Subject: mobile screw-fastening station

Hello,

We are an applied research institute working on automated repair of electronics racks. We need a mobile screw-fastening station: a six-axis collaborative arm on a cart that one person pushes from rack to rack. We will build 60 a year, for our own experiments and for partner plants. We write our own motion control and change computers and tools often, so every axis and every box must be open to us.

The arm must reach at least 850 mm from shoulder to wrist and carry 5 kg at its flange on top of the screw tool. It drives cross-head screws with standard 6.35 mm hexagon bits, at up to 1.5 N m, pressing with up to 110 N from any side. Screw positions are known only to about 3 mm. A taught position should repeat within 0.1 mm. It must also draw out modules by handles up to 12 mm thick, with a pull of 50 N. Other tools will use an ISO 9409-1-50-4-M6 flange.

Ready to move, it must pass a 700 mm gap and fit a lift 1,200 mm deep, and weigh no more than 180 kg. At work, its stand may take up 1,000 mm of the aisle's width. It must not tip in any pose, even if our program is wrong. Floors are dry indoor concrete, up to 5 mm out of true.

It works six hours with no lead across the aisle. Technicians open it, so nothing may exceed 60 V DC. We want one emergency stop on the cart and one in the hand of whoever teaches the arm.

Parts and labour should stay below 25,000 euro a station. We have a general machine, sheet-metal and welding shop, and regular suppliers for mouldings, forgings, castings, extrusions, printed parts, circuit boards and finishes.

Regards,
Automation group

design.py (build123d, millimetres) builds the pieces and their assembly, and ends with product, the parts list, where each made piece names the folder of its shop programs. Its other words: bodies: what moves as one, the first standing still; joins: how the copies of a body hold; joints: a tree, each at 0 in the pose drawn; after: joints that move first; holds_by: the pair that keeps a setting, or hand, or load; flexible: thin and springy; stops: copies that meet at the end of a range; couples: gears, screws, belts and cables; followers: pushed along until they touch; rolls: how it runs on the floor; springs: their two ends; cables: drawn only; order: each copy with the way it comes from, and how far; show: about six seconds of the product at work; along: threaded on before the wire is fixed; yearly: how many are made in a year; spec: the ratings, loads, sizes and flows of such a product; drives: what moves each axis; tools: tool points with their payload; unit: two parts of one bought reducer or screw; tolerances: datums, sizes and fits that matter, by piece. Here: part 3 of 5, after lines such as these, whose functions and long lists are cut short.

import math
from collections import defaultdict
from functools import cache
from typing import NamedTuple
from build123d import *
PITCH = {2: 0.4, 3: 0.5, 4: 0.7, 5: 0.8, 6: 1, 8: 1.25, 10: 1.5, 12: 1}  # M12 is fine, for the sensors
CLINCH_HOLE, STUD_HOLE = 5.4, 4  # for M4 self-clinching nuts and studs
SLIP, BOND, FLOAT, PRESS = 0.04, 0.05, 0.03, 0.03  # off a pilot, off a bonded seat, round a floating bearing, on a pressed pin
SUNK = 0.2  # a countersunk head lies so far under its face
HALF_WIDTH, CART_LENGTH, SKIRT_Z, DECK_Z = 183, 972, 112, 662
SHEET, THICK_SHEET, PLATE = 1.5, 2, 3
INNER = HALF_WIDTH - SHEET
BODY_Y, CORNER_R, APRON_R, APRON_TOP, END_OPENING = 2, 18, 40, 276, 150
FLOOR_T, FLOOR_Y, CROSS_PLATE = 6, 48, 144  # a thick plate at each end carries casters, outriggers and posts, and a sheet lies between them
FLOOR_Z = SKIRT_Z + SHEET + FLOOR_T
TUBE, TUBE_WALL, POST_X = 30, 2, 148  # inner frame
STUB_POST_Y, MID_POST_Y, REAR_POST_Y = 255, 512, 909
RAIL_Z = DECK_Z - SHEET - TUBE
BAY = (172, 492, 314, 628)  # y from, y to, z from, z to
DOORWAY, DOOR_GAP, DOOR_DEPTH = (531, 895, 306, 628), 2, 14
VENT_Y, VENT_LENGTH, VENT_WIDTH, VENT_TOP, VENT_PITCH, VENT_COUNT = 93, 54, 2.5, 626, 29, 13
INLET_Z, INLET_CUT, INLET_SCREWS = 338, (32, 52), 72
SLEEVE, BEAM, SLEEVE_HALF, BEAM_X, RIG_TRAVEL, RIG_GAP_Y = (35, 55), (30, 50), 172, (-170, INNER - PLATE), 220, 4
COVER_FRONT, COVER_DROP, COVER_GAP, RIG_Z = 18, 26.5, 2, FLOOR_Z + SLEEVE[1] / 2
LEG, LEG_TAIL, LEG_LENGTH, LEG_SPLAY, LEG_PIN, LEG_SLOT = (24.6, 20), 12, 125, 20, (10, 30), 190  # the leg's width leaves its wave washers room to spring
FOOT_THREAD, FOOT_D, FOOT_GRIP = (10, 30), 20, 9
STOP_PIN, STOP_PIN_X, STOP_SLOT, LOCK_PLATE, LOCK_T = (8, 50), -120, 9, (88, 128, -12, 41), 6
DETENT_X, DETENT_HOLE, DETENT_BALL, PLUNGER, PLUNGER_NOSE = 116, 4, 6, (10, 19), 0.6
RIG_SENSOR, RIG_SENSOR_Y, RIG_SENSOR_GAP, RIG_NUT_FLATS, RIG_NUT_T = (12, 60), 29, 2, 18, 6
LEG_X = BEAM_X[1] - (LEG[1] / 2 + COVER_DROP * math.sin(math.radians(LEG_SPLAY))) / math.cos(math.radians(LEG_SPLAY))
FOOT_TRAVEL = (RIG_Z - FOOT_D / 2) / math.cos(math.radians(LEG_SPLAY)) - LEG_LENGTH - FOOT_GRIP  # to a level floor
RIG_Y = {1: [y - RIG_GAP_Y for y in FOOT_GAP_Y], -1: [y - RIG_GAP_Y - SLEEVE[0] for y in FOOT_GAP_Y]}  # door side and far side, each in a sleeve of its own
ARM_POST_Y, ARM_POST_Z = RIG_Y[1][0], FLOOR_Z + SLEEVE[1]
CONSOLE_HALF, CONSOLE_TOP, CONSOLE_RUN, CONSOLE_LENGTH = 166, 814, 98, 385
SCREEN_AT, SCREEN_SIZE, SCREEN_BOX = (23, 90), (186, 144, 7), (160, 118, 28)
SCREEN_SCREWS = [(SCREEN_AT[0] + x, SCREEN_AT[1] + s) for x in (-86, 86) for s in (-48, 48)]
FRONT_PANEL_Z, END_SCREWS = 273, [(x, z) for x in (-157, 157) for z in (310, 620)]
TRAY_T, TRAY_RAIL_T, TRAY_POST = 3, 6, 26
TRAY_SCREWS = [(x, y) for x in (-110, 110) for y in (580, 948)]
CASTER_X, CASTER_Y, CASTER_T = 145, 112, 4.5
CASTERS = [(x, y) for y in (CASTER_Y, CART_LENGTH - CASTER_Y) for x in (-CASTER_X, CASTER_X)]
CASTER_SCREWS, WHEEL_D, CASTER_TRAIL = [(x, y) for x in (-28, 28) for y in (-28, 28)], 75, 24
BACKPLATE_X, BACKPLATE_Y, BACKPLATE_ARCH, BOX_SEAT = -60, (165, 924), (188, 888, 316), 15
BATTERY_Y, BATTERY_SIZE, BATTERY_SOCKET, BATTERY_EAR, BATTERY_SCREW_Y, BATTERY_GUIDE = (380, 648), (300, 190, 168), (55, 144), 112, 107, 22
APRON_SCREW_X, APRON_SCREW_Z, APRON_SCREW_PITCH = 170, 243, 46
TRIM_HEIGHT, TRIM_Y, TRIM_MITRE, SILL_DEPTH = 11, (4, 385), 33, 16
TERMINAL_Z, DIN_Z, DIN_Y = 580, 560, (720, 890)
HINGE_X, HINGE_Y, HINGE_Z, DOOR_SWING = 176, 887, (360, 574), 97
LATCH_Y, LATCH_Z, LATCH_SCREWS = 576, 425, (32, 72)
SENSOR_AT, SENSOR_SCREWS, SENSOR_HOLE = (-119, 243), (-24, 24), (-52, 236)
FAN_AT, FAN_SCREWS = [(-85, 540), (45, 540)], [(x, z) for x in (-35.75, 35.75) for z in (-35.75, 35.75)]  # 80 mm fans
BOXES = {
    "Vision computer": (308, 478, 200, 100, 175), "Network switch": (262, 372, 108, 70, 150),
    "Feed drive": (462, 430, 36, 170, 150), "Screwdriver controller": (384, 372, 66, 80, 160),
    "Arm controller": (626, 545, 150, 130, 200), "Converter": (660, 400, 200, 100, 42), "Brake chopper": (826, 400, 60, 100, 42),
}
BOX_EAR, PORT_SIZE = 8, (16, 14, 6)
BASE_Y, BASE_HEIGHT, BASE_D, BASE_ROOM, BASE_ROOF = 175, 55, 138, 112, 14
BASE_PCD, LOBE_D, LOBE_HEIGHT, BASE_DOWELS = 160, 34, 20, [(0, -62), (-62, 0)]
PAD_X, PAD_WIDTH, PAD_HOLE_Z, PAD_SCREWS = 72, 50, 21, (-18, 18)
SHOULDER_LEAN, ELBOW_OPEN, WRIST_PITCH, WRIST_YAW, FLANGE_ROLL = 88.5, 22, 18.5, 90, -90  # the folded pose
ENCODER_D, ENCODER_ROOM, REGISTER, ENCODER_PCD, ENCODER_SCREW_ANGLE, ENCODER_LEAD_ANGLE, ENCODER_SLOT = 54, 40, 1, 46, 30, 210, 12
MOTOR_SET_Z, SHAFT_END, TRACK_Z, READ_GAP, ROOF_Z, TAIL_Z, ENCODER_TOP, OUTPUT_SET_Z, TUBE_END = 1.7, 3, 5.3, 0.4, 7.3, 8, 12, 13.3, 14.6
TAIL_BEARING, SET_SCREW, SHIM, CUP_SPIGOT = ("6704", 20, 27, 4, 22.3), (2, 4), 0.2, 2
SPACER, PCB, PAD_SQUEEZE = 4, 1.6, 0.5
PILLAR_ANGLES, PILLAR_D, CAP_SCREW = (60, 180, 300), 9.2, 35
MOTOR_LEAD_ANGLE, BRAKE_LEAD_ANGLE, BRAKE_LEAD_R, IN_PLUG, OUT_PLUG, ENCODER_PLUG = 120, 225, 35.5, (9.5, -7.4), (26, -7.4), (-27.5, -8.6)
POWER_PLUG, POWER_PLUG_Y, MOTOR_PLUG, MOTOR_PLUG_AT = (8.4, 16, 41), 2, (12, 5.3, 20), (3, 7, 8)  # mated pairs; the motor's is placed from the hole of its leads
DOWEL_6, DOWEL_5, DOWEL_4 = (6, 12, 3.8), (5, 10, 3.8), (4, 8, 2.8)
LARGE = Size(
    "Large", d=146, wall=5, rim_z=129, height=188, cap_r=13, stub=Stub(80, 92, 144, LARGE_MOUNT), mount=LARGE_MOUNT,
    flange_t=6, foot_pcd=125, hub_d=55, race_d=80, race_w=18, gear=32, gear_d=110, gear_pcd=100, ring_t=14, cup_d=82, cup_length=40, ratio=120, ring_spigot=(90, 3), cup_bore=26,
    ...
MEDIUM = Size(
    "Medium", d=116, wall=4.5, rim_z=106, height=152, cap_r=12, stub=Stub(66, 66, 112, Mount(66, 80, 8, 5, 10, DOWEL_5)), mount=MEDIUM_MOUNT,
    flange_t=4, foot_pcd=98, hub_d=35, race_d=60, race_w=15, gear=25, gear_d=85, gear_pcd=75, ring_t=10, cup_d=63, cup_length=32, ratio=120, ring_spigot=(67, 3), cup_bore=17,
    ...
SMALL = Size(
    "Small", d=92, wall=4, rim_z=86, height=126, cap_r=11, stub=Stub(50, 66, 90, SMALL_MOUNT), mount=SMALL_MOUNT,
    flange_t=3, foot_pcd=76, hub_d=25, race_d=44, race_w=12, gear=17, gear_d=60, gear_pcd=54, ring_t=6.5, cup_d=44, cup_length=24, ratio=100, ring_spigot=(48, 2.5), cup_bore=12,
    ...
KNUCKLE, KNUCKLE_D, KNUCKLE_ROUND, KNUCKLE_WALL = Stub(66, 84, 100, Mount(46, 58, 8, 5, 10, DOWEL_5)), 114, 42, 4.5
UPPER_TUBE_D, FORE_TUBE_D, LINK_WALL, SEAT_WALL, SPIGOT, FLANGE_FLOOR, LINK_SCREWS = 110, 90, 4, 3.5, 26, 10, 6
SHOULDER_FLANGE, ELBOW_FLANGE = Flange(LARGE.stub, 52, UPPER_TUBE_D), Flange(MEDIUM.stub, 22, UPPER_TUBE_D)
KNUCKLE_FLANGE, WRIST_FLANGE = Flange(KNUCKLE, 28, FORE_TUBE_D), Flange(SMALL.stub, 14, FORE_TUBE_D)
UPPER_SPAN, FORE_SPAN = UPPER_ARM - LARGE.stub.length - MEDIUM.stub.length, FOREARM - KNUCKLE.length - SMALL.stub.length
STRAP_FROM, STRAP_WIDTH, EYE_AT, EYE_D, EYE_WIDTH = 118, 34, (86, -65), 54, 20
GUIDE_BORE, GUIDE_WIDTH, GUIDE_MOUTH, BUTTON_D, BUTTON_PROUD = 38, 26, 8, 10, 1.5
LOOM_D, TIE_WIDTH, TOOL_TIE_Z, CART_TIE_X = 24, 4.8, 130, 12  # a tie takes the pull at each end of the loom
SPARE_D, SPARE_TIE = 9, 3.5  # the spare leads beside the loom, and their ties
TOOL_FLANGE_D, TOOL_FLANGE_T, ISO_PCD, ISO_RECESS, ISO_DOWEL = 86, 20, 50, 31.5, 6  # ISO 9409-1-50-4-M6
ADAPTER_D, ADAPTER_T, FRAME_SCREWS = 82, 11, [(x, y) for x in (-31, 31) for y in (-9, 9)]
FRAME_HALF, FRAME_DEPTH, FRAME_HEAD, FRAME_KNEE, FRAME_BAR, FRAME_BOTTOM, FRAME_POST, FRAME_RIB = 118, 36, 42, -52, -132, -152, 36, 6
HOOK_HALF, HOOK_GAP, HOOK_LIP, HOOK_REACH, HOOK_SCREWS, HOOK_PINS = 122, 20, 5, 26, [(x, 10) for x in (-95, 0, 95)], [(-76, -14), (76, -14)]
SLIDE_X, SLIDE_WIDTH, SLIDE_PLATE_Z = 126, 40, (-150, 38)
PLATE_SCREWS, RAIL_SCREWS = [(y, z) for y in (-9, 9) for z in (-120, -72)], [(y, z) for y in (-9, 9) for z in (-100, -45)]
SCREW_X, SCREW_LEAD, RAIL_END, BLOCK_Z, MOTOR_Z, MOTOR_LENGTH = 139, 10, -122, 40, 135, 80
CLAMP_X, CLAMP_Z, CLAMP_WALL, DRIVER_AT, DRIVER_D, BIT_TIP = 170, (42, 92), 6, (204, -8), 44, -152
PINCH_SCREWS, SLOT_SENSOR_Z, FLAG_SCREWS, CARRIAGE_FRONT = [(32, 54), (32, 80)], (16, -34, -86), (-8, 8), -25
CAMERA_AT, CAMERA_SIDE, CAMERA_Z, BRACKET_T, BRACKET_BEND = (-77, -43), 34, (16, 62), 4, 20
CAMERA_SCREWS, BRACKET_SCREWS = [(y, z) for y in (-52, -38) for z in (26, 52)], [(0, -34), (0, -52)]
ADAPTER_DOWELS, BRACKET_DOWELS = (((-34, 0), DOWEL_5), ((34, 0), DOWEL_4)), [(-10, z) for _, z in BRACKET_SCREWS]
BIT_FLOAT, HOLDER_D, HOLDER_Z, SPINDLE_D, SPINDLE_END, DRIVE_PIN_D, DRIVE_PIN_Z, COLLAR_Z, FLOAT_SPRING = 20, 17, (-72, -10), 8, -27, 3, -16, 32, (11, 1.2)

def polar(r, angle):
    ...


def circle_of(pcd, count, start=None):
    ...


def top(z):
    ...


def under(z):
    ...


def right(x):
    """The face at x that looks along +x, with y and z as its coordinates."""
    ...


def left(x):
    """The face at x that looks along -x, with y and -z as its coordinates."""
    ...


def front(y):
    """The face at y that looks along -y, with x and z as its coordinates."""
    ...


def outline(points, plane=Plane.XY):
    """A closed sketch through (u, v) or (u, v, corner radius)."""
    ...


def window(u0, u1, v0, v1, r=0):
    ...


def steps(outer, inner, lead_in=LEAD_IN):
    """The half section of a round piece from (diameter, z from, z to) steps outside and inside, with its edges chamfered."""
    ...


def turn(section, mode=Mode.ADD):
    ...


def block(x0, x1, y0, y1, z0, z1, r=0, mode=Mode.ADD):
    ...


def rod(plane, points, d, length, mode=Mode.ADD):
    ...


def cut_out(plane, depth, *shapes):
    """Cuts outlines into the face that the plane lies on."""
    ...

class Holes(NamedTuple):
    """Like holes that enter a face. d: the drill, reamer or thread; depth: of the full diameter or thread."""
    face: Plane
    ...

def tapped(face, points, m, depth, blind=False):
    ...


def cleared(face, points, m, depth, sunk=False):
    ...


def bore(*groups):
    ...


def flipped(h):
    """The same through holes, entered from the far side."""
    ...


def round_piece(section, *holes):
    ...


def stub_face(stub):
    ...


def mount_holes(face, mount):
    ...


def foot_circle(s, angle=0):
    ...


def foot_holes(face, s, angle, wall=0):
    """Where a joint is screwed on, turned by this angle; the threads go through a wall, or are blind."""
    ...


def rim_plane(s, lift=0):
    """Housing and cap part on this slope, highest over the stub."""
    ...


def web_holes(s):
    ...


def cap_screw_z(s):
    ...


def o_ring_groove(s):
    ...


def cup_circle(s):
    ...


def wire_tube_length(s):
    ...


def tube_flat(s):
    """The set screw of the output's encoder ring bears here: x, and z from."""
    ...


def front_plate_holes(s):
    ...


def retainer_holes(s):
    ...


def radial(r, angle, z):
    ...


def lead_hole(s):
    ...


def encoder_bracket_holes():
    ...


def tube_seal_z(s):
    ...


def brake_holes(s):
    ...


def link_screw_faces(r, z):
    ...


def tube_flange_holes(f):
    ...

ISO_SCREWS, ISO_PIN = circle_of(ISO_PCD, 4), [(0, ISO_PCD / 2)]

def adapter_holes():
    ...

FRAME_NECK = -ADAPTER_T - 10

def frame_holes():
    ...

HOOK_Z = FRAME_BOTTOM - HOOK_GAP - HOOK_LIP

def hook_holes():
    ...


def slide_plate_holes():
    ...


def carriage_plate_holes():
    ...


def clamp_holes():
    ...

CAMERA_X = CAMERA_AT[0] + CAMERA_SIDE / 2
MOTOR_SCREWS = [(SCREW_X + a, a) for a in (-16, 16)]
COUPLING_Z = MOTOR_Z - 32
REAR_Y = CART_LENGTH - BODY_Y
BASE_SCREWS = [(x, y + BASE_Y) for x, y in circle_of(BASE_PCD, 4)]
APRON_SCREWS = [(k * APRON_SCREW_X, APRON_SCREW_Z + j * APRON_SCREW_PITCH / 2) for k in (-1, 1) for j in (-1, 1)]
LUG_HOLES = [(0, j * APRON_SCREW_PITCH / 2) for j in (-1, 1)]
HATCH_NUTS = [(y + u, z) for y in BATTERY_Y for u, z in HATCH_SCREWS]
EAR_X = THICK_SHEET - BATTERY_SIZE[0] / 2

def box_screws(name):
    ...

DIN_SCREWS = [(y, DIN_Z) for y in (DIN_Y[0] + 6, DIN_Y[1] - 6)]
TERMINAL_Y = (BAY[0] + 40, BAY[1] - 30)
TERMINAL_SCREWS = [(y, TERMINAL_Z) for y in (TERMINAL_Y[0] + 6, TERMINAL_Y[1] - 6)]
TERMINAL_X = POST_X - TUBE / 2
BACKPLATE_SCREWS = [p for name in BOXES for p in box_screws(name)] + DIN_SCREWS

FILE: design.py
@cache
def make_terminal_plate():
    with BuildPart() as plate:
        extrude(outline(window(ARM_POST_Y - 5, MID_POST_Y + 5, TERMINAL_Z - 42, TERMINAL_Z + 22, 3), right(TERMINAL_X)), -PLATE)
        bore(Holes(right(TERMINAL_X), TERMINAL_SCREWS, CLINCH_HOLE, PLATE))
    return plate.part


# ---------------------------------------------------------------- cart: bought pieces
CASTER_TOP = FLOOR_Z - FLOOR_T


@cache
def make_caster_plate():
    with BuildPart() as plate:
        block(-36, 36, -36, 36, CASTER_TOP - CASTER_T, CASTER_TOP, 6)
        turn(steps([(30, 82, 86), (16, 86, 96), (56, 96, CASTER_TOP - CASTER_T)], []))
        bore(cleared(top(CASTER_TOP), CASTER_SCREWS, 6, CASTER_T))
    return plate.part


@cache
def make_caster_fork():
    r = WHEEL_D / 2
    with BuildPart() as fork:
        turn(steps([(60, 78, 95.9)], [(30.2, 78, 86.1), (16.1, 86.1, 95.9)]))
        for y in (-19, 16):
            extrude(outline([(-20, 84), (-CASTER_TRAIL - 18, r - 14, 12), (26, 12, 8), (38, 50, 6), (20, 84)], front(y)), -3)
        rod(front(19), [(-CASTER_TRAIL, r)], 10, 38)
        for face in (front(-19), front(22.5)):  # the head and the nut of the axle
            with BuildSketch(face), Locations((-CASTER_TRAIL, r)):
                RegularPolygon(7, 6, major_radius=False)
            extrude(amount=3.5)
        rod(front(21), [(28, 50)], 8, 42)
        block(22, 46, -19, 19, 44, 56)
    return fork.part


@cache
def make_caster_pedal():
    with BuildPart() as pedal:
        block(46, 62, -27, 27, 38, 54, 3)
    return pedal.part


@cache
def make_caster_wheel():
    with BuildPart() as wheel:
        turn([(5.05, -15.9), (12, -15.9), (12, -14), (WHEEL_D / 2, -14, 5), (WHEEL_D / 2, 14, 5), (12, 14), (12, 15.9), (5.05, 15.9)])
    return wheel.part


@cache
def make_foot():
    """Its knurled head is turned by hand, and its dome stands on the floor."""
    (m, length), r = FOOT_THREAD, FOOT_D / 2
    with BuildPart() as foot:
        turn([(0, -length), (m / 2 - 0.8, -length), (m / 2, 0.8 - length), (m / 2, 0), (r, 0), (r, FOOT_GRIP), (0, FOOT_GRIP)])
        with Locations((0, 0, FOOT_GRIP)):
            Sphere(r, arc_size1=0, align=(Align.CENTER, Align.CENTER, Align.MIN))
    return foot.part


BALL_Z, BALL_RANGE = math.sqrt(DETENT_BALL**2 - DETENT_HOLE**2) / 2 - PLUNGER_NOSE, (-0.2, 1.4)  # from the plunger's nose, with the ball in a hole of the beam


@cache
def make_plunger():
    (m, length), mouth = PLUNGER, 2 * math.sqrt((DETENT_BALL / 2)**2 - (BALL_Z + BALL_RANGE[0])**2)
    roof = BALL_Z + BALL_RANGE[1] + DETENT_BALL / 2
    with BuildPart() as plunger:
        turn(steps([(m, 0, length)], [((mouth, DETENT_BALL + 0.1), 0, 0.6), (DETENT_BALL + 0.1, 0.6, roof), (0, roof, length)], 0))
        with BuildSketch(top(length)):
            RegularPolygon(m / 4, 6, major_radius=False)
        extrude(amount=-4, mode=Mode.SUBTRACT)
    return plunger.part


@cache
def make_detent_ball():
    with BuildPart() as ball:
        Sphere(DETENT_BALL / 2)
    return ball.part


@cache
def make_rig_sensor():
    m, length = RIG_SENSOR
    return round_piece(steps([(m - 1.5, 0, 5), (m, 5, length - 12), (m - 2, length - 12, length)], []))


HINGE_BACK = REAR_POST_Y - TUBE / 2
HINGE_THREADS = flipped(tapped(front(HINGE_BACK - 11), [(POST_X - 7, dz) for dz in (-14, 14)], 4, 11))._replace(blind=True)


@cache
def make_hinge_block():
    with BuildPart() as hinge:
        block(POST_X - 14, POST_X + 15, HINGE_BACK - 18, HINGE_BACK, -20, 20)
        for z in (-20, 10.1):
            block(POST_X + 15, HINGE_X, HINGE_Y - 3, HINGE_Y + 3, z, z + 9.9)
            rod(top(z), [(HINGE_X, HINGE_Y)], 8, 9.9)
        rod(top(-20), [(HINGE_X, HINGE_Y)], 4, 40)
        bore(HINGE_THREADS)
    return hinge.part


@cache
def make_hinge_leaf():
    with BuildPart() as leaf:
        rod(top(-10), [(HINGE_X, HINGE_Y)], 9, 20)
        block(HINGE_X + 1, INNER, HINGE_Y - 32, HINGE_Y, -10, 10)
        rod(top(-10), [(HINGE_X, HINGE_Y)], 4.1, 20, Mode.SUBTRACT)
    return leaf.part


# The latch stands along z from the door's outer face; its y is up.
LATCH_THREADS = flipped(tapped(top(5.5), [(0, dz) for dz in LATCH_SCREWS], 4, 5.5))
SPINDLE_THREAD = Holes(under(-10.8), [(0, 0)], 4, 7, "tap")


@cache
def make_latch_case():
    with BuildPart() as case:
        block(-14, 14, -22, 96, 0, 6.5, 13)
        block(-8, 8, 14, 88, 6.5, 8, 7)
        rod(under(0), [(0, 0)], 19, 3)
        turn(steps([(10.1, -3, 3), (15.1, 3, 6.5)], [], 0), Mode.SUBTRACT)
        bore(LATCH_THREADS)
    return case.part


@cache
def make_latch_spindle():
    with BuildPart() as spindle:
        turn(steps([(10, -8.5, -7), (14, -7, -3.1), (10, -3.1, 3.1), (15, 3.1, 7)], [], 0))
        block(-4, 4, -4, 4, -10.8, -7)
        block(-0.8, 0.8, -4, 4, 4, 7, mode=Mode.SUBTRACT)
        bore(SPINDLE_THREAD)
    return spindle.part


@cache
def make_latch_cam():
    reach = DOORWAY[0] + 4 - LATCH_Y
    with BuildPart() as cam:
        block(-18, 9, -9, 9, -12.2, -8.5)
        block(-21, -18, -9, 9, -12.2, -4)
        block(reach, -18, -9, 9, -7, -4)
        block(-4.05, 4.05, -4.05, 4.05, -11, -8.5, mode=Mode.SUBTRACT)
        bore(cleared(under(-12.2), [(0, 0)], 4, 2))
    return cam.part


@cache
def make_pendant():
    with BuildPart() as pendant:
        block(-82, 82, -148, 148, 28, 70, 12)
        chamfer(pendant.edges().group_by(Axis.Z)[-1], 3)
        for y in (-125, 85):
            block(-70, 70, y, y + 40, 0, 28, 10)
        cut_out(top(70), 1, window(-66, 66, -125, 90, 3))
        rod(top(70), [(-28, 118)], 30, 6)
    return pendant.part


@cache
def make_pendant_glass():
    with BuildPart() as glass:
        block(-64.8, 64.8, -123.8, 88.8, 69, 69.8, 3)
    return glass.part


@cache
def make_pendant_button():
    return round_piece(steps([(20, 76, 82), (28, 82, 93)], [], 2))


SCREEN_THREADS = flipped(tapped(top(5.5), [(x - SCREEN_AT[0], s - SCREEN_AT[1]) for x, s in SCREEN_SCREWS], 3, 5.5))


@cache
def make_touchscreen():
    (w, h, t), (bw, bh, depth) = SCREEN_SIZE, SCREEN_BOX
    with BuildPart() as screen:
        block(-w / 2, w / 2, -h / 2, h / 2, 0, t, 4)
        block(-bw / 2, bw / 2, -bh / 2, bh / 2, -depth, 0, 2)
        cut_out(top(t), 1, window(2 - w / 2, w / 2 - 2, 2 - h / 2, h / 2 - 2, 2))
        block(-11, 11, h / 2 - 2, h / 2, t, t + 1)  # the tab over its glass
        block(-11, 11, h / 2 - 12, h / 2, t + 0.3, t + 1)
        bore(SCREEN_THREADS)
    return screen.part


@cache
def make_screen_glass():
    w, h, t = SCREEN_SIZE
    with BuildPart() as glass:
        block(3.2 - w / 2, w / 2 - 3.2, 3.2 - h / 2, h / 2 - 3.2, t - 1, t + 0.2, 2)
    return glass.part


CONTROL_THREAD = {"male": True, "d": 22, "pitch": 1, "from": [0, 0, 0], "to": [0, 0, -12]}


@cache
def make_stop_button():
    return round_piece(steps([(20, -42, -12), (22, -12, 0), (29, 0, 9), (24, 9, 14), (40, 14, 27)], [], 2))


@cache
def make_key_switch():
    return round_piece(steps([(20, -42, -12), (22, -12, 0), (30, 0, 7), (22, 7, 15)], [], 1.5))


@cache
def make_keys():
    with BuildPart() as keys:
        rod(right(-2), [(4, 29)], 26, 4)
        block(-1, 1, -4, 4, 15, 20)
        rod(right(-6), [(-15, 32)], 25, 4)
        rod(right(-2), [(8, 34)], 6, 4, Mode.SUBTRACT)
    return keys.part


@cache
def make_charging_socket():
    w, h = INLET_CUT
    with BuildPart() as socket:
        block(-25, 25, -44, 44, 0, 3, 3)
        block(0.3 - w / 2, w / 2 - 0.3, 0.3 - h / 2, h / 2 - 0.3, -30, 0, 2)
        cut_out(top(3), 18, window(-12, 12, -22, 0, 3))
        block(-10, 10, 6, 21, 3, 7, 1)
        bore(cleared(top(3), [(0, k * INLET_SCREWS / 2) for k in (-1, 1)], 4, 3))
    return socket.part


BATTERY_HOLES = cleared(left(-BATTERY_SIZE[0] / 2), [(k * BATTERY_SCREW_Y, -BATTERY_GUIDE / 2) for k in (-1, 1)], 4, THICK_SHEET)


@cache
def make_battery():
    """With a grip at each end; its ears and its two sockets face the hatch."""
    (length, w, h), (y, z) = BATTERY_SIZE, BATTERY_SOCKET
    with BuildPart() as battery:
        block(-length / 2, length / 2, -w / 2, w / 2, 0, h, 6)
        block(-length / 2, EAR_X, -BATTERY_EAR, BATTERY_EAR, 3, BATTERY_GUIDE - 3)
        cut_out(left(-length / 2), PORT_SIZE[2], *[window(k * y - 24, k * y + 24, -z - 12, 12 - z, 3) for k in (-1, 1)])
        for k in (-1, 1):
            block(k * length / 2 - 22, k * length / 2 + 22, -50, 50, z - 54, z - 24, mode=Mode.SUBTRACT)
        bore(BATTERY_HOLES)
    return battery.part


@cache
def make_bay_sill():
    """It guards the leads from the bay's lower edge."""
    (y0, y1, z, _), face = BAY, front(BAY[1] - 2)
    with BuildPart() as sill:
        extrude(outline(window(INNER - 1.2, HALF_WIDTH + 1.2, z - SILL_DEPTH, z + 1.5, 0.5), face), y1 - y0 - 4)
        block(INNER, HALF_WIDTH, y0, y1, z - SILL_DEPTH, z, mode=Mode.SUBTRACT)
    return sill.part


@cache
def make_obstacle_sensor():
    with BuildPart() as sensor:
        block(-34, 34, -18, 18, 0, 22, 4)
        for x in (-18, 14):
            block(x - 7, x + 7, 16, 24, 3, 17, 2)
        rod(right(34), [(-5, 9)], 11, 16)
        bore(Holes(top(22), [(-8, 0), (8, 0)], 11, 2), cleared(top(22), [(x, 0) for x in SENSOR_SCREWS], 4, 22, sunk=True))
    return sensor.part


@cache
def make_tie_mount():
    with BuildPart() as mount:
        block(-10, 10, -10, 10, 0, 2, 1)
        block(-5, 5, -5, 5, 2, 6)
        block(-2.5, 2.5, -5, 5, 2, 4, mode=Mode.SUBTRACT)
    return mount.part


@cache
def make_loom_tie(side, r):
    """Round a square bar, and the loom that lies along its +y face."""
    def loop(out):
        h, w, end = side / 2 + out, LOOM_D / 2 + 1 + out, side / 2 + LOOM_D + 1 + out
        return outline([(-h, -h, r + out), (h, -h, r + out), (h, h, r + out), (w, end, LOOM_D / 2 + out), (-w, end, LOOM_D / 2 + out), (-h, h, r + out)])

    with BuildPart() as tie:
        extrude(loop(1), TIE_WIDTH)
        extrude(loop(0), TIE_WIDTH, mode=Mode.SUBTRACT)
    return tie.part


@cache
def make_wrap_tie():
    """Its strap bundles the leads under the loom's wrap, which is buttoned onto its head: a low dome, that catches on nothing."""
    r, skin = BUTTON_D / 2, LOOM_D / 2
    with BuildPart() as tie:
        turn(window(skin - 3.5, skin - 2.5, -12.5, 12.5))
        with BuildSketch() as button:
            with BuildLine():
                ThreePointArc((skin - 0.5, r), (skin + BUTTON_PROUD - 0.5, r / 2), (skin + BUTTON_PROUD, 0))
                Polyline((skin + BUTTON_PROUD, 0), (skin - 3, 0), (skin - 3, r / 2), (skin - 1, r / 2), (skin - 1, r), (skin - 0.5, r))
            make_face()
        revolve(button.sketch, Axis.X)
    return tie.part


@cache
def make_lead_tie():
    r = SPARE_D / 2
    with BuildPart() as tie:
        turn(window(r, r + 1, -SPARE_TIE / 2, SPARE_TIE / 2))
        block(r + 0.5, r + 5, -2.5, 2.5, -2.5, 2.5, 1)
    return tie.part


FAN_THREADS = tapped(top(25), FAN_SCREWS, 4, 25)


@cache
def make_fan():
    with BuildPart() as fan:
        block(-40, 40, -40, 40, 0, 25, 4)
        turn(window(16, 38, 0, 25), Mode.SUBTRACT)
        with Locations(top(12)), PolarLocations(27, 7):
            Box(24, 18, 1.2, rotation=(40, 0, 0))
        bore(FAN_THREADS)
    return fan.part


def box_ports(name):
    (_, _, width, height, _), (w, h, _) = BOXES[name], PORT_SIZE
    count = int(width // 26)
    return [(u - w / 2, u + w / 2, (height - 2 * h) / 4, (height + 2 * h) / 4) for u in (24 * (k - (count - 1) / 2) for k in range(count))]


@cache
def make_box(name):
    """A bought box on two ears, standing along z from the backplate, with its ports in front."""
    y, z, width, height, depth = BOXES[name]
    ears = [(u - y, v - z) for u, v in box_screws(name)]
    with BuildPart() as box:
        block(-width / 2, width / 2, -height / 2, height / 2, 0, depth, 2)
        for u, v in ears:
            block(u - 9, u + 9, v - 9, v + 9, 0, 2, 1)
        bore(cleared(top(2), ears, 4, 2))
        cut_out(top(depth), PORT_SIZE[2], *[window(*port) for port in box_ports(name)])
    return box.part


@cache
def make_grommet(hole, t):
    """Its groove takes the sheet, which lies from z = 0 down."""
    return round_piece(steps([(hole + 4, -t - 1.5, -t), (hole, -t, 0), (hole + 4, 0, 1.5)], [(hole - 3.5, -t - 1.5, 1.5)], 0.5))


@cache
def make_din_rail(length):
    """IEC 60715 TH35 x 7.5"""
    half = [(0, 0), (13.5, 0), (13.5, 6.5), (17.5, 6.5), (17.5, 7.5), (12.5, 7.5), (12.5, 1), (0, 1)][1:-1]
    with BuildPart() as rail:
        extrude(outline(half + [(-u, v) for u, v in half[::-1]], Plane.YZ), length / 2, both=True)
        bore(cleared(top(1), [(6 - length / 2, 0), (length / 2 - 6, 0)], 4, 1))
    return rail.part


@cache
def make_din_device(width, height, depth, poles):
    """It snaps on the rail by its two hooks; each pole has a terminal above and below."""
    with BuildPart() as device:
        block(-width / 2, width / 2, -height / 2, height / 2, 4.5, depth)
        block(-width / 2, width / 2, -17.5, 17.5, 6.5, 7.5, mode=Mode.SUBTRACT)
        block(-width / 2, width / 2, -16.9, 16.9, 4.5, 6.5, mode=Mode.SUBTRACT)
        bore(Holes(top(depth), [(width / poles * (k + 0.5) - width / 2, v * (height / 2 - 8)) for k in range(poles) for v in (-1, 1)], 4.5, 5))
    return device.part


# ---------------------------------------------------------------- where each copy stands, and the order of assembly
X, Y, Z = Vector(1, 0, 0), Vector(0, 1, 0), Vector(0, 0, 1)
FLIP, HERE = Rot(180, 0, 0), Location()
SCREW_NAMES = {"ISO4762": "Cap screw", "ISO7380": "Button screw", "ISO10642": "Countersunk screw"}
places, bodies, joins, screw_kinds = defaultdict(list), defaultdict(list, cart=[]), [], {}


def put(name, body, *locations):
    """Places copies of a piece on a body, and gives their names."""
    first = len(places[name]) + 1
    places[name] += [Location(at) if isinstance(at, Plane) else at for at in locations or [HERE]]
    names = [f"{name}-{k}" for k in range(first, len(places[name]) + 1)]
    bodies[body] += names
    return names


def way(at, direction=Z):
    return Plane(at).from_local_coords(direction) - Plane(at).origin


def step(names, direction=None, travel=0):
    return {"put": names, "from": [round(v, 6) for v in direction], "travel": travel} if direction else {"put": names}


def group(name, steps_aside, direction, travel):
    return [{"group": name, "steps": steps_aside}, step([f"@{name}"], direction, travel)]


def join(kind, names, *others):
    joins.extend([a, b, kind] for a in names for b in others)


def on_face(face, points, at=HERE):
    return [at * Location(face) * Pos(*p) for p in points]


def screws(m, length, body, locations, standard="ISO4762", travel=0, lock="thread lock"):
    name = f"{SCREW_NAMES[standard]} M{m}x{length} with {lock}"
    screw_kinds[name] = (standard, m, length)
    return step(put(name, body, *locations), way(locations[0]), length + 1 + travel)


def screws_in(h, m, length, body, at=HERE):
    """Cap screws in these clearance holes."""
    sunk = h.counterbore[1] if h.counterbore else 0
    return screws(m, length, body, on_face(h.face.offset(-sunk), h.points, at), travel=sunk)


def clinch_nuts(sheet, face, points):
    nuts = put("Clinch nut", "cart", *on_face(face, points))
    join("press", nuts, *sheet)
    return step(nuts, face.z_dir, 2)


def with_nuts(title, sheet, face, points, direction, travel):
    """A sheet whose nuts are pressed in before it is fitted."""
    return group(title, [step(sheet), clinch_nuts(sheet, face, points)], direction, travel)


def behind(face, t, points):
    """The far face of a sheet, and the same points on it."""
    far = flipped(Holes(face, points, CLINCH_HOLE, t))
    return far.face, far.points


def dowels_on(seat, h, dowel, body, at):
    """Dowels, pressed into these holes of the seat."""
    d, length, proud = dowel
    pins = put(f"Dowel {d}x{length}", body, *on_face(h.face.offset(proud - length), h.points, at))
    join("press", pins, seat)
    return step(pins, way(at, h.face.z_dir), length)


def dowels_in(seat, mount, body, at):
    return dowels_on(seat, mount_holes(top(0), mount)[1], mount.dowel, body, at)


# The chain of the arm: each joint has the frame of the face that it drives, and that of its housing.
def past_stub(stub):
    return Location(stub_face(stub))


BASE = Pos(0, BASE_Y, CONSOLE_TOP)
OUT_1 = CASE_1 = BASE * Pos(0, 0, BASE_HEIGHT)

OUT_2 = CASE_1 * past_stub(LARGE.stub)
CASE_2 = OUT_2 * Rot(0, 0, -SHOULDER_LEAN)
UPPER_START = CASE_2 * past_stub(LARGE.stub)
UPPER_END = UPPER_START * Pos(0, 0, UPPER_SPAN) * FLIP
CASE_3 = UPPER_END * past_stub(MEDIUM.stub).inverse()
OUT_3 = CASE_3 * Rot(0, 0, -ELBOW_OPEN)
FORE_START = OUT_3 * FLIP * past_stub(KNUCKLE)
FORE_END = FORE_START * Pos(0, 0, FORE_SPAN) * FLIP
CASE_4 = FORE_END * past_stub(SMALL.stub).inverse()
OUT_4 = CASE_4 * Rot(0, 0, WRIST_PITCH)
CASE_5 = OUT_4 * past_stub(SMALL.stub).inverse()
OUT_5 = CASE_5 * Rot(0, 0, WRIST_YAW)
CASE_6 = OUT_5 * past_stub(SMALL.stub).inverse()
OUT_6 = CASE_6 * Rot(0, 0, FLANGE_ROLL)
TOOL = OUT_6 * Pos(0, 0, -TOOL_FLANGE_T)
EYE = UPPER_START * Pos(EYE_AT[0], 0, STRAP_FROM + EYE_AT[1])


class Joint:
    """Places all that one joint holds. module: the steps that build it on the bench, up to its board; dowels: those in the piece that it drives; close: its screws into that piece, its plugs and its cap.

    To change a joint, its cap comes off, its plugs are pulled and the six screws in its output flange are taken out through the web; gear, grease room and encoders stay as they are.
    On the bench the board comes off, the encoder bracket and the motor's ring after a set screw each, and then the brake with its disc.
    The six screws in the web free the housing; the stator's casing lifts off the rear bearing, and lays bare the screws of the gear."""

    def __init__(self, name, s, out, case, seat, driven, housed, housing_moves, limits):
        self.name, self.s, self.out, self.case, self.driven, self.housed = name, s, out, case, driven, housed
        rotor_body, up, m, at_brake = f"{name} rotor", way(case), s.mount.m, case * Pos(0, 0, s.brake_top)
        kind = lambda piece, body, *at: put(f"{s.name} {piece}", body, *at)
        flange, tube, inner_race, shim, cup, output_ring = (kind(piece, driven, case) for piece in ("output flange", "wire tube", "inner race", "friction shim", "flexspline", "output encoder ring"))
        o_ring = kind("O-ring", driven, case * Pos(0, 0, sum(o_ring_groove(s)[1:]) / 2))
        shaft, rotor, wave, hub, disc, ring_shim, motor_ring = (kind(piece, rotor_body, case) for piece in (
            "rotor shaft", "rotor", "wave generator", "brake hub", "brake disc", "encoder shim", "motor encoder ring"))
        inner, outer = (kind(piece, body, *[case * Pos(0, 0, z) for z in (s.front_z, s.rear_z)]) for piece, body in (("bearing inner ring", rotor_body), ("bearing outer ring", housed)))
        shaft_seal, tube_seal = kind("shaft seal", housed, case * Pos(0, 0, s.gear_top)), kind("tube seal", rotor_body, case * Pos(0, 0, tube_seal_z(s)))
        washer = kind("preload washer", housed, case * Pos(0, 0, s.rear_z + s.bearing[3]))
        outer_race, spline, plate, retainer, casing, stator, brake, housing, seam, cap = (kind(piece, housed, case) for piece in (
            "outer race", "circular spline", "front plate", "bearing retainer", "motor casing", "stator", "brake", "housing", "seam ring", "cap"))
        gasket = kind("cap gasket", housed, case * Location(rim_plane(s)))
        bush = put("Lead bush", housed, case * Location(lead_hole(s).face))
        bracket, reader, pad = put("Encoder bracket", housed, at_brake), put("Encoder reader", housed, at_brake), put("Thermal pad", housed, at_brake * Pos(0, 0, ENCODER_TOP))
        tail_inner, tail_outer = (put(f"Tail bearing {ring} ring", body, at_brake * Pos(0, 0, TAIL_Z)) for ring, body in (("inner", driven), ("outer", housed)))
        spacers = put("Board spacer", housed, *on_face(top(ENCODER_TOP), circle_of(ENCODER_PCD, 3), at_brake))
        board, grommet = put("Drive board", housed, case * Pos(0, 0, s.board_z)), kind("lead grommet", housed, case * Pos(0, 0, s.board_z))
        (x, z), (u, v, w) = s.plug_at, MOTOR_PLUG_AT
        self.power_plug, self.motor_plug = case * Pos(x, POWER_PLUG_Y, z), case * Rot(0, 0, MOTOR_LEAD_ANGLE - 90) * Pos(u, s.casing_d / 2 + v, s.lead_z + w)
        power_pair, motor_pair = (put(f"{use} socket", housed, at) + put(f"{use} plug", housed, at) for use, at in (("Power", self.power_plug), ("Motor", self.motor_plug)))
        set_screw = lambda body, r, z: step(put("Set screw", body, at_brake * Location(radial(r + SET_SCREW[1], 0, z))), way(case, X), ENCODER_ROOM / 2 - r)
        join("glue", flange, *tube)
        join("glue", rotor + wave, *shaft)
        join("glue", stator + bush, *casing)
        join("press", inner, *shaft)
        join("press", outer[:1] + shaft_seal, *plate)  # the rear bearing floats in the casing, under its wave washer
        join("press", tube_seal, *wave)
        join("press", tail_outer, *bracket)
        join("press", tail_inner, *output_ring)
        join("glue", reader + pad, *bracket)
        join("glue", seam + gasket, *housing)
        join("snap", grommet, *board)
        far = wire_tube_length(s) + 7
        front_set = [step(plate), step(inner[:1] + outer[:1], up, 12), step(retainer, up, 5), screws_in(retainer_holes(s), *s.retainer[1:], housed, case), step(shaft_seal, -up, 8)]
        rotor_set = [step(shaft), step(rotor, up, 70), step(inner[1:] + outer[1:], up, 45), *group(f"{name} front plate", front_set, -up, 35), step(wave, -up, 24), step(tube_seal, -up, 5)]
        encoder = [step(bracket), step(reader, -up, 10), step(tail_inner + tail_outer, up, 6), step(output_ring, -up, 17)]
        self.dowels = dowels_on(seat, foot_holes(top(0), s, 0)[1], s.mount.dowel, driven, case)
        self.module = [
            step(flange), step(o_ring, up, s.race_w + 4), step(tube, up, s.hub_top + 5), step(inner_race + outer_race, up, far),
            screws(m, s.screws[0], driven, on_face(under(SUNK), circle_of(s.mount.pcd, s.mount.count), case), "ISO10642"),
            step(shim, up, far), step(cup, up, far),
            screws(s.boss_m, s.screws[1], driven, on_face(top(s.hub_top + s.boss_t), cup_circle(s), case)),
            step(spline, up, far),
            *group(f"{name} rotor set", rotor_set, up, far),
            screws_in(front_plate_holes(s)[0], m, s.screws[2], housed, case),
            step(washer, up, 55),
            *group(f"{name} stator set", [step(casing), step(bush, way(case, lead_hole(s).face.z_dir), 6), step(stator, -up, s.stator_length + 6)], up, 100),
            *group(f"{name} housing", [step(housing), step(seam, -up, 5), step(gasket, up, 5)], up, far),
            screws_in(web_holes(s)[0], s.case_m, s.screws[3], housed, case),
            step(brake + hub + disc, up, 40), screws_in(brake_holes(s)[0], s.brake[3], s.screws[4], housed, case),
            step(ring_shim, up, 20), step(motor_ring, up, 20), set_screw(rotor_body, s.flat_x - SLIP / 4, MOTOR_SET_Z),
            *group(f"{name} encoder", encoder, up, 18), screws_in(encoder_bracket_holes()[0], 3, 14, housed, at_brake), set_screw(driven, tube_flat(s)[0], OUTPUT_SET_Z),
            step(motor_pair, up, 40), step(pad + spacers, up, 6), *group(f"{name} board", [step(board), step(grommet, up, 5)], up, 10),
            screws(3, 12, housed, on_face(top(s.board_z + PCB), circle_of(ENCODER_PCD, 3), case))]
        self.close = [
            screws(m, s.screws[0], driven, on_face(top(s.flange_t), foot_circle(s), case), travel=s.board_z),
            step(power_pair, up, 60), step(cap, up, s.height - s.web_top),
            screws(3, CAP_SCREW, housed, on_face(top(cap_screw_z(s)), [polar(s.pillar_r, a) for a in PILLAR_ANGLES], case), travel=s.height - cap_screw_z(s))]
        self.up = up
        place = {"type": "hinge", "at": list(out.position), "axis": [round(v, 6) for v in up]}
        ends = {"on": driven, "moves": housed} if housing_moves else {"on": housed, "moves": driven}
        self.hinges = [{"name": name, **place, **ends, "range": limits}, {"name": rotor_body, **place, "on": housed, "moves": rotor_body}]
        self.couple = {"follows": rotor_body, "drive": name, "ratio": s.ratio if housing_moves else -s.ratio, "between": wave + cup, "unit": True}
        self.rating = {"joint": name, "by": stator + rotor, "rated": s.rated, "peak": s.peak, "speed": s.speed, "brake": True}


TURN, ELBOW_TURN, TOOL_TURN = 175, 160, (-65, 55)
J1 = Joint("base", LARGE, OUT_1, CASE_1, "Base-1", "cart", "shoulder housing", True, [-TURN, TURN])
J2 = Joint("shoulder", LARGE, OUT_2, CASE_2, "Large housing-1", "shoulder housing", "upper arm", True, [SHOULDER_LEAN - TURN, SHOULDER_LEAN + TURN])
J3 = Joint("elbow", MEDIUM, OUT_3, CASE_3, "Knuckle-1", "forearm", "upper arm", False, [ELBOW_OPEN - 180 - ELBOW_TURN, ELBOW_OPEN - 180 + ELBOW_TURN])
J4 = Joint("wrist 1", SMALL, OUT_4, CASE_4, "Small housing-2", "first wrist link", "forearm", False, [-TURN, TURN])
J5 = Joint("wrist 2", SMALL, OUT_5, CASE_5, "Small housing-3", "second wrist link", "first wrist link", False, [-TURN, TURN])
# The bare sixth axis turns 175 each way. The camera and the slide stand up beside the wrist, so with this tool on, the controller stops it short of them
J6 = Joint("flange", SMALL, OUT_6, CASE_6, "Tool flange-1", "tool", "second wrist link", False, list(TOOL_TURN))
JOINTS = (J1, J2, J3, J4, J5, J6)  # folded, the arm meets itself and the cart before its ranges end: the controller opens the elbow first


def link(body, tube_name, start, end, flanges):
    """A tube screwed on two flanges: the steps at its start, those that fit its far flange, and those that screw that flange in.

    Only the near flange is bonded too; the far one draws out, and then the screws of both can be reached."""
    tube = put(tube_name, body, start * Pos(0, 0, flanges[0][1].length))
    fitted, fixed = [], []
    for (name, f, seat), at in zip(flanges, (start, end)):
        flange, mount = put(name, body, at), f.stub.mount
        if at is start:
            join("glue", flange, *tube)
        fitted.append([dowels_in(seat, mount, body, at), step(flange, way(at), 5), screws_in(tube_flange_holes(f)[0], mount.m, FLANGE_FLOOR + 2 * mount.m, body, at)])
        fixed.append([screws(4, 10, body, [at * Location(face)], "ISO10642") for face in link_screw_faces(f.tube_d / 2 - 0.22, f.length + SPIGOT / 2)])
    return [*fitted[0], step(tube, way(start), SPIGOT + 2), *fixed[0]], fitted[1], fixed[1]


def arm_steps():
    base, connector = put("Base", "cart", BASE), put("Base connector", "cart", BASE)
    upper = link("upper arm", "Upper arm tube", UPPER_START, UPPER_END, (("Shoulder flange", SHOULDER_FLANGE, "Large housing-2"), ("Elbow flange", ELBOW_FLANGE, "Medium housing-1")))
    fore = link("forearm", "Forearm tube", FORE_START, FORE_END, (("Knuckle flange", KNUCKLE_FLANGE, "Knuckle-1"), ("Wrist flange", WRIST_FLANGE, "Small housing-1")))
    strap, guide = put("Loom strap", "upper arm", UPPER_START * Pos(0, 0, STRAP_FROM)), put("Loom guide", "upper arm", EYE * Rot(90, 0, 0))
    join("tie", strap, "Upper arm tube-1", *guide)
    fitted = lambda j, more, direction, travel=6: group(f"{j.name} joint", [*j.module, *more], direction, travel)
    forearm = [
        step(put("Knuckle", "forearm", OUT_3 * FLIP)), J3.dowels, *fore[0], *fitted(J4, fore[1], way(FORE_START), SPIGOT + 2), *fore[2],
        *fitted(J5, [J4.dowels], -J4.up), *J4.close, *fitted(J6, [J5.dowels], -J5.up), *J5.close,
        *group("tool flange", [step(put("Tool flange", "tool", TOOL)), J6.dowels], -J6.up, 6), *J6.close]
    return [
        *group("foot", [step(base), step(connector, X, 10), screws(4, 55, "cart", on_face(right(PAD_X + 48), [(y, PAD_HOLE_Z) for y in PAD_SCREWS], BASE), travel=8), J1.dowels], Z, 15),
        step(put("Base washer", "cart", *on_face(top(CONSOLE_TOP + LOBE_HEIGHT), BASE_SCREWS)), Z, 5), screws(10, 35, "cart", on_face(top(CONSOLE_TOP + LOBE_HEIGHT + 2), BASE_SCREWS)),
        *fitted(J1, [J2.dowels], J1.up), *J1.close, *fitted(J2, [], J2.up), *J2.close,
        *upper[0], *fitted(J3, upper[1], way(UPPER_START), SPIGOT + 2), *upper[2],
        *group("forearm", forearm, -J3.up, 6), *J3.close,
        step(guide, way(EYE, X), 10), {"put": strap, "in_place": "wound"}]


DRIVER, FEED_SCREW, CAMERA = TOOL * Pos(*DRIVER_AT), TOOL * Pos(SCREW_X, 0), TOOL * Pos(*CAMERA_AT)


def tool_steps():
    side, back, up = (way(TOOL, v) for v in (X, Y, Z))
    part = lambda name, body="tool", at=TOOL: put(name, body, at)
    hook, pins = part("Hook"), put("Hook pin", "tool", *on_face(top(HOOK_Z), HOOK_PINS, TOOL))
    dowel = put("Flange dowel", "tool", *on_face(top(-7), ISO_PIN, TOOL))
    feed_screw, motor_shaft = part("Ball screw", "feed screw", FEED_SCREW), part("Feed motor shaft", "feed screw", FEED_SCREW * Pos(0, 0, MOTOR_Z))
    coupling, clamp = part("Feed coupling", "feed screw", FEED_SCREW * Pos(0, 0, COUPLING_Z)), part("Driver clamp", "carriage")
    driver, spindle, bit = part("Screwdriver", "carriage", DRIVER), part("Spindle", "spindle", DRIVER), part("Bit", "bit holder", DRIVER)
    bit_holder, spring = part("Bit holder", "bit holder", DRIVER), part("Float spring", "spindle", DRIVER * Pos(0, 0, HOLDER_Z[1]))
    pinned = lambda seat, h, body="tool": dowels_on(f"{seat}-1", h, DOWEL_4, body, TOOL)
    join("press", pins, *hook)
    join("press", dowel, "Tool flange-1")
    join("clamp", coupling, *feed_screw, *motor_shaft)
    join("clamp", clamp, *driver)
    tie = part("Tool loom tie", at=FEED_SCREW * Pos(0, 0, TOOL_TIE_Z))
    join("tie", tie, "Slide rail-1")
    magnet = part("Bit magnet", "bit holder", DRIVER * Pos(0, 0, HOLDER_Z[0] + 18))
    join("glue", magnet, *bit_holder)
    join("magnet", bit, *magnet)
    camera = [step(part("Camera bracket")), step(part("Camera") + part("Lens", at=CAMERA), -side, 10),
              screws(3, 8, "tool", on_face(right(CAMERA_X + BRACKET_T), CAMERA_SCREWS, TOOL))]
    holder = [step(part("Carriage plate", "carriage")), *[pinned("Carriage plate", carriage_plate_holes()[face][1], "carriage") for face in ("face", "back")],
              step(clamp, side, 5), screws_in(carriage_plate_holes()["back"][0], 4, 12, "carriage", TOOL)]
    frame = [
        step(part("Tool frame")), *[pinned("Tool frame", frame_holes()[face][1]) for face in ("front", "side")],
        step(part("Slide plate"), side, 5), screws_in(slide_plate_holes()["face"][0], 4, 10, "tool", TOOL), pinned("Slide plate", slide_plate_holes()["face"][3]),
        step(part("Slide rail") + part("Slide carriage", "carriage") + feed_screw, side, 20),
        screws(3, 10, "tool", on_face(right(SLIDE_X + 4), RAIL_SCREWS, TOOL)),
        step(coupling, up, 36), step(part("Feed motor", at=FEED_SCREW * Pos(0, 0, MOTOR_Z)) + motor_shaft, up, 22),
        screws(4, 12, "tool", on_face(top(MOTOR_Z + 5), MOTOR_SCREWS, TOOL)),
        *group("driver holder", holder, side, 10), screws_in(carriage_plate_holes()["face"][0], 3, 12, "carriage", TOOL),
        step(part("Home flag", "carriage"), -back, 5), screws(3, 8, "carriage", on_face(front(CARRIAGE_FRONT - SHEET), carriage_plate_holes()["edge"][0].points, TOOL)),
        step(put("Slot sensor", "tool", *[TOOL * Pos(0, 0, z) for z in SLOT_SENSOR_Z]), -back, 15),
        screws(3, 14, "tool", on_face(front(-SLIDE_WIDTH / 2 - 9.5), slide_plate_holes()["edge"][0].points, TOOL), travel=4),
        step(driver + part("Torque nut", "carriage", DRIVER) + spindle + bit_holder + spring, up, 170),
        screws_in(clamp_holes()["ear"][0], 5, 25, "carriage", TOOL), step(magnet, -up, 25), step(bit, -up, 22)]
    adapter = [step(part("Tool adapter")), *[dowels_on("Tool adapter-1", h, size, "tool", TOOL) for h, (_, size) in zip(adapter_holes()[3:], ADAPTER_DOWELS)]]
    return [
        step(dowel, -up, 9), *group("adapter", adapter, -up, 9), screws_in(adapter_holes()[0], 6, 12, "tool", TOOL),
        *group("screw tool", frame, -up, 15), screws(5, 20, "tool", on_face(under(FRAME_NECK), FRAME_SCREWS, TOOL)),
        *group("hook", [step(hook), step(pins, up, 8)], -up, 10), screws_in(hook_holes()[0], 5, 30, "tool", TOOL),
        *group("camera", camera, -back, 15), screws(4, 12, "tool", on_face(front(-FRAME_DEPTH / 2 - BRACKET_T), BRACKET_SCREWS, TOOL)),
        {"put": tie, "in_place": "tied"}]


RIGS = [Pos(0, y, RIG_Z) * Rot(0, 0, 180 * (side < 0)) for side, ys in RIG_Y.items() for y in ys]


def body_steps():
    """The frame and its skin are MIG-welded as one, then powder coated."""
    sides, ends = (-1, 1), (HERE, Pos(0, CART_LENGTH) * Rot(0, 0, 180))
    floor, end_plates = put("Floor plate", "cart"), put("Cross plate", "cart", *ends)
    sleeves, locks = put("Outrigger sleeve", "cart", *RIGS), put("Lock plate", "cart", *RIGS)
    guides_at = [Pos(0, y, FLOOR_Z + BATTERY_GUIDE / 2) * side for y in BATTERY_Y for side in (HERE, FLIP)]
    guides = put("Battery guide", "cart", *guides_at)
    upright = lambda name, y, z: put(name, "cart", *[Pos(k * POST_X, y, z) * Rot(0, 0, 180 * (k > 0 and name in ("Arm post", "Stub post"))) for k in sides])
    arm_posts, mid_posts, rear_posts = upright("Arm post", ARM_POST_Y, ARM_POST_Z), upright("Middle post", MID_POST_Y, FLOOR_Z), upright("Rear post", REAR_POST_Y, FLOOR_Z)
    stub_posts = upright("Stub post", STUB_POST_Y, RAIL_Z + TUBE)
    rails = put("Top rail", "cart", *[Pos(k * POST_X, ARM_POST_Y + TUBE / 2, RAIL_Z + TUBE / 2) * Rot(-90, 0, 0) for k in sides])
    cross = put("Cross rail", "cart", *[Pos(TUBE / 2 - POST_X, y, RAIL_Z + TUBE / 2) * Rot(0, 90, 0) for y in (STUB_POST_Y, REAR_POST_Y)])
    backplate, terminal_plate, deck, arm_plate, ballast = (put(name, "cart") for name in ("Backplate", "Terminal plate", "Deck", "Arm plate", "Ballast bar"))
    panels, aprons = put("Far side panel", "cart") + put("Door side panel", "cart"), put("Front apron", "cart") + put("Rear apron", "cart", ends[1])
    join("weld", end_plates + mid_posts + guides + panels, *floor)
    join("weld", backplate + panels, *end_plates)
    join("weld", rear_posts, end_plates[1])
    join("weld", ballast, *rear_posts)
    join("weld", arm_posts, sleeves[0])
    for sleeve, lock, end_plate in zip(sleeves, locks, 2 * end_plates):
        join("weld", [lock, end_plate], sleeve)
    join("weld", arm_posts + stub_posts, *arm_plate)
    join("weld", terminal_plate, arm_posts[1], mid_posts[1])
    join("weld", backplate, *cross)
    join("weld", deck, *panels)
    skins = []
    for i, k in enumerate(sides):
        join("weld", [arm_posts[i], mid_posts[i], rear_posts[i], stub_posts[i], *cross], rails[i])
        aside = [step([panels[i]]), clinch_nuts([panels[i]], front(REAR_Y - SHEET), [p for p in END_SCREWS if p[0] * k > 0])]
        for end, j in zip(ends, (k, -k)):
            at = end * Location(front(BODY_Y + SHEET)) * Pos(j * APRON_SCREW_X, APRON_SCREW_Z) * FLIP
            lug = put("Apron lug", "cart", at)
            join("weld", lug, panels[i])
            aside += with_nuts(lug[0].lower(), lug, Plane(at).offset(THICK_SHEET), LUG_HOLES, -k * X, 15)
        if k > 0:
            aside.append(clinch_nuts([panels[i]], left(INNER), [(VENT_Y, j * INLET_SCREWS / 2 - INLET_Z) for j in sides]))
        else:
            aside.append(clinch_nuts([panels[i]], right(-INNER), HATCH_NUTS))
        skins += group(f"side {i + 1}", aside, k * X, 40)
    return [
        step(floor), step(end_plates, Z, 10), step(sleeves[:2], Z, 10), step(sleeves[2:], Z, 60), step(locks, Z, 10),
        *[s for guide, at in zip(guides, guides_at) for s in with_nuts(guide.lower(), [guide], Plane(at * Location(right(EAR_X + THICK_SHEET))), [(BATTERY_SCREW_Y, 0)], Z, 10)],
        *with_nuts("backplate", backplate, *behind(right(BACKPLATE_X), PLATE, BACKPLATE_SCREWS), Z, 60),
        step(arm_posts + mid_posts + rear_posts, Z, 10), step(ballast, Y, 50), step(rails, Z, 200), step(cross, Z, 40),
        *with_nuts("terminal plate", terminal_plate, *behind(right(TERMINAL_X), PLATE, TERMINAL_SCREWS), -X, 20),
        step(stub_posts, Z, 10), *skins,
        *with_nuts("front apron", aprons[:1], *behind(front(BODY_Y), SHEET, [(SENSOR_AT[0] + x, SENSOR_AT[1]) for x in SENSOR_SCREWS]), -Y, 70),
        step(aprons[1:], Y, 70), *[screws(4, 8, "cart", on_face(front(BODY_Y), APRON_SCREWS, end), "ISO7380") for end in ends],
        *with_nuts("deck", deck, *behind(top(DECK_Z), SHEET, TRAY_SCREWS), Z, 150), step(arm_plate, Z, 10)]


caster_hinges, rig_joints, rig_stops, rig_followers = [], [], [], []
LEG_SWING, FOOT_TURN = 90 + LEG_SPLAY, round(FOOT_TRAVEL / PITCH[FOOT_THREAD[0]] * 360)


def outrigger_steps():
    result = []
    for k, at in enumerate(RIGS, 1):
        rig, leg, foot, detent = (f"{name} {k}" for name in ("outrigger", "leg", "foot", "detent"))
        out, across, pivot = way(at, X), way(at, Y), at * Pos(LEG_X)
        foot_at, nose = pivot * Location(left(-LEG_LENGTH)), at * Pos(DETENT_X, 0, BEAM[1] / 2 + PLUNGER_NOSE)
        beam, cover, bar = put("Outrigger beam", rig, at), put("Foot cover", rig, at), put("Outrigger leg", leg, pivot)
        pin, washers = put("Leg pin", leg, pivot * Location(front(LEG_PIN[1] / 2))), put("Leg washer", leg, *[pivot * side * Location(front(-LEG[0] / 2)) for side in (HERE, FLIP)])
        stop_pin = put("Stop pin", rig, at * Location(front(STOP_PIN[1] - BEAM[0] / 2)) * Pos(STOP_PIN_X))
        pad, plunger, ball = put("Outrigger foot", foot, foot_at), put("Ball plunger", "cart", nose), put("Plunger ball", detent, nose * Pos(0, 0, BALL_Z))
        sensor = put("Outrigger sensor", "cart", at * Pos(STOP_PIN_X + RIG_TRAVEL, RIG_SENSOR_Y, STOP_PIN[0] / 2 + RIG_SENSOR_GAP))
        nut = put("Sensor nut", "cart", at * Pos(STOP_PIN_X + RIG_TRAVEL, RIG_SENSOR_Y, SLEEVE[1] / 2 + LOCK_T))
        join("weld", cover, *beam)
        join("press", pin, *bar)
        join("press", stop_pin, *beam)
        aside = [step(beam), step(cover, out, 5), *group(leg, [step(bar), step(pad, -out, FOOT_THREAD[1] + 2)], -Z, 40), step(washers, -Z, 40), step(pin, across, LEG_PIN[1] + 2)]
        from_above = lambda names, *first: {"put": names, "path": [*first, [0, 0, FRONT_PANEL_Z - SKIRT_Z], [0, math.copysign(CART_LENGTH / 2, at.position.Y - CART_LENGTH / 2), 0]]}
        result += [*group(rig, aside, out, 2 * HALF_WIDTH), from_above(stop_pin, [round(v * (BEAM[0] + 4), 6) for v in across]), from_above(plunger + ball),
                   from_above(sensor), from_above(nut)]
        joint = lambda name, kind, on, place, axis, limits: {"name": name, "type": kind, "on": on, "moves": name, "at": list(place.position), "axis": [round(v, 6) for v in axis], "range": list(limits)}
        rig_joints.extend([
            {**joint(rig, "slide", "cart", at, out, (0, RIG_TRAVEL)), "holds_by": ball + beam}, joint(detent, "slide", "cart", nose, Z, BALL_RANGE),
            {**joint(leg, "hinge", rig, pivot, -across, (0, LEG_SWING)), "after": {rig: RIG_TRAVEL}, "holds_by": washers[:1] + beam},
            {**joint(foot, "screw", leg, foot_at, -out, (0, FOOT_TURN)), "pitch": PITCH[FOOT_THREAD[0]], "after": {rig: RIG_TRAVEL, leg: LEG_SWING}}])
        rig_stops.extend([*[{"joint": rig, "at": end, "between": [*stop_pin, f"Outrigger sleeve-{k}"]} for end in (0, RIG_TRAVEL)], {"joint": leg, "at": LEG_SWING, "between": bar + cover},
                          *[{"joint": detent, "at": end, "between": ball + plunger} for end in BALL_RANGE]])
        rig_followers.append({"joint": detent, "between": ball + beam, "toward": -1})
    return result


def caster_steps():
    result = []
    for k, (x, y) in enumerate(CASTERS, 1):
        at, axle = Pos(x, y), Pos(x - CASTER_TRAIL, y, WHEEL_D / 2)
        unit = put("Caster plate", "cart", at) + put("Caster fork", f"fork {k}", at) + put("Caster pedal", f"fork {k}", at) + put("Caster wheel", f"wheel {k}", axle * Rot(90, 0, 0))
        result += [step(unit, -Z, 10), screws(6, 10, "cart", on_face(under(CASTER_TOP - CASTER_T), CASTER_SCREWS, at), travel=100)]
        caster_hinges.extend([{"name": f"swivel {k}", "type": "hinge", "on": "cart", "moves": f"fork {k}", "at": [x, y, 90], "axis": [0, 0, 1]},
                              {"name": f"wheel {k}", "type": "hinge", "on": f"fork {k}", "moves": f"wheel {k}", "at": list(axle.position), "axis": [0, 1, 0]}])
    return result


# On the DIN rail behind the door: y of each copy, then width, height, depth and poles
DIN_DEVICES = {"Drive breaker": ([741], (18, 82, 70, 1)), "Breaker": ([760], (18, 82, 70, 1)), "Hold fuse": ([773], (6.2, 62, 62, 1)),
               "Safety relay": ([788], (22.5, 99, 110, 4)), "Contactor": ([818, 855], (36, 82, 66, 3))}
TERMINAL_STRIP = (TERMINAL_Y[1] - TERMINAL_Y[0] - 26, 42, 40, 28)


def electrics_steps():
    plate, result = Location(right(BACKPLATE_X)), []
    for name, (y, z, *_) in sorted(BOXES.items(), key=lambda box: box[1][4]):
        result += [step(put(name, "cart", plate * Pos(y, z)), X, 260), screws(4, 8, "cart", on_face(right(BACKPLATE_X + 2), box_screws(name)), travel=250)]
    rail = put("Control rail", "cart", plate * Pos(sum(DIN_Y) / 2, DIN_Z))
    devices = [n for name, (ys, _) in DIN_DEVICES.items() for n in put(name, "cart", *[plate * Pos(y, DIN_Z) for y in ys])]
    strip_at = Location(right(TERMINAL_X)) * Pos(sum(TERMINAL_Y) / 2, TERMINAL_Z)
    terminal_rail, terminals = put("Terminal rail", "cart", strip_at), put("Terminal strip", "cart", strip_at)
    join("snap", devices, *rail)
    join("snap", terminals, *terminal_rail)
    packs = []
    for y in BATTERY_Y:
        at = Pos(0, y, FLOOR_Z)
        packs += [step(put("Battery", "cart", at), -X, 2 * HALF_WIDTH), screws_in(BATTERY_HOLES, 4, 8, "cart", at), step(put("Battery hatch", "cart", Pos(0, y)), -X, 10)]
    packs.append(screws(4, 8, "cart", on_face(left(-HALF_WIDTH - SHEET), [(y, -z) for y, z in HATCH_NUTS]), "ISO7380"))
    return [
        *result, *group("control rail", [step(rail), step(devices, X, 10)], X, 260), screws(4, 8, "cart", on_face(right(BACKPLATE_X + 1), DIN_SCREWS), travel=250),
        *group("terminal rail", [step(terminal_rail), step(terminals, X, 10)], X, 60), screws(4, 8, "cart", on_face(right(TERMINAL_X + 1), TERMINAL_SCREWS), travel=60),
        *packs, step(put("Charging socket", "cart", Location(right(HALF_WIDTH)) * Pos(VENT_Y, INLET_Z)), X, 35),
        screws(4, 8, "cart", on_face(right(HALF_WIDTH + 3), [(VENT_Y, INLET_Z + k * INLET_SCREWS / 2) for k in (-1, 1)]), "ISO7380"),
        step(put("Obstacle sensor", "cart", Location(front(BODY_Y)) * Pos(*SENSOR_AT)), -Y, 10),
        screws(4, 25, "cart", on_face(front(BODY_Y - 17.5), [(SENSOR_AT[0] + x, SENSOR_AT[1]) for x in SENSOR_SCREWS]), travel=5, lock="nylon patch")]  # liquid lock would crack its ABS case


LATCH = Location(right(HALF_WIDTH)) * Pos(LATCH_Y, LATCH_Z)
PENDANT = Pos(-68, 785, DECK_Z + TRAY_T) * Rot(0, 0, -4)
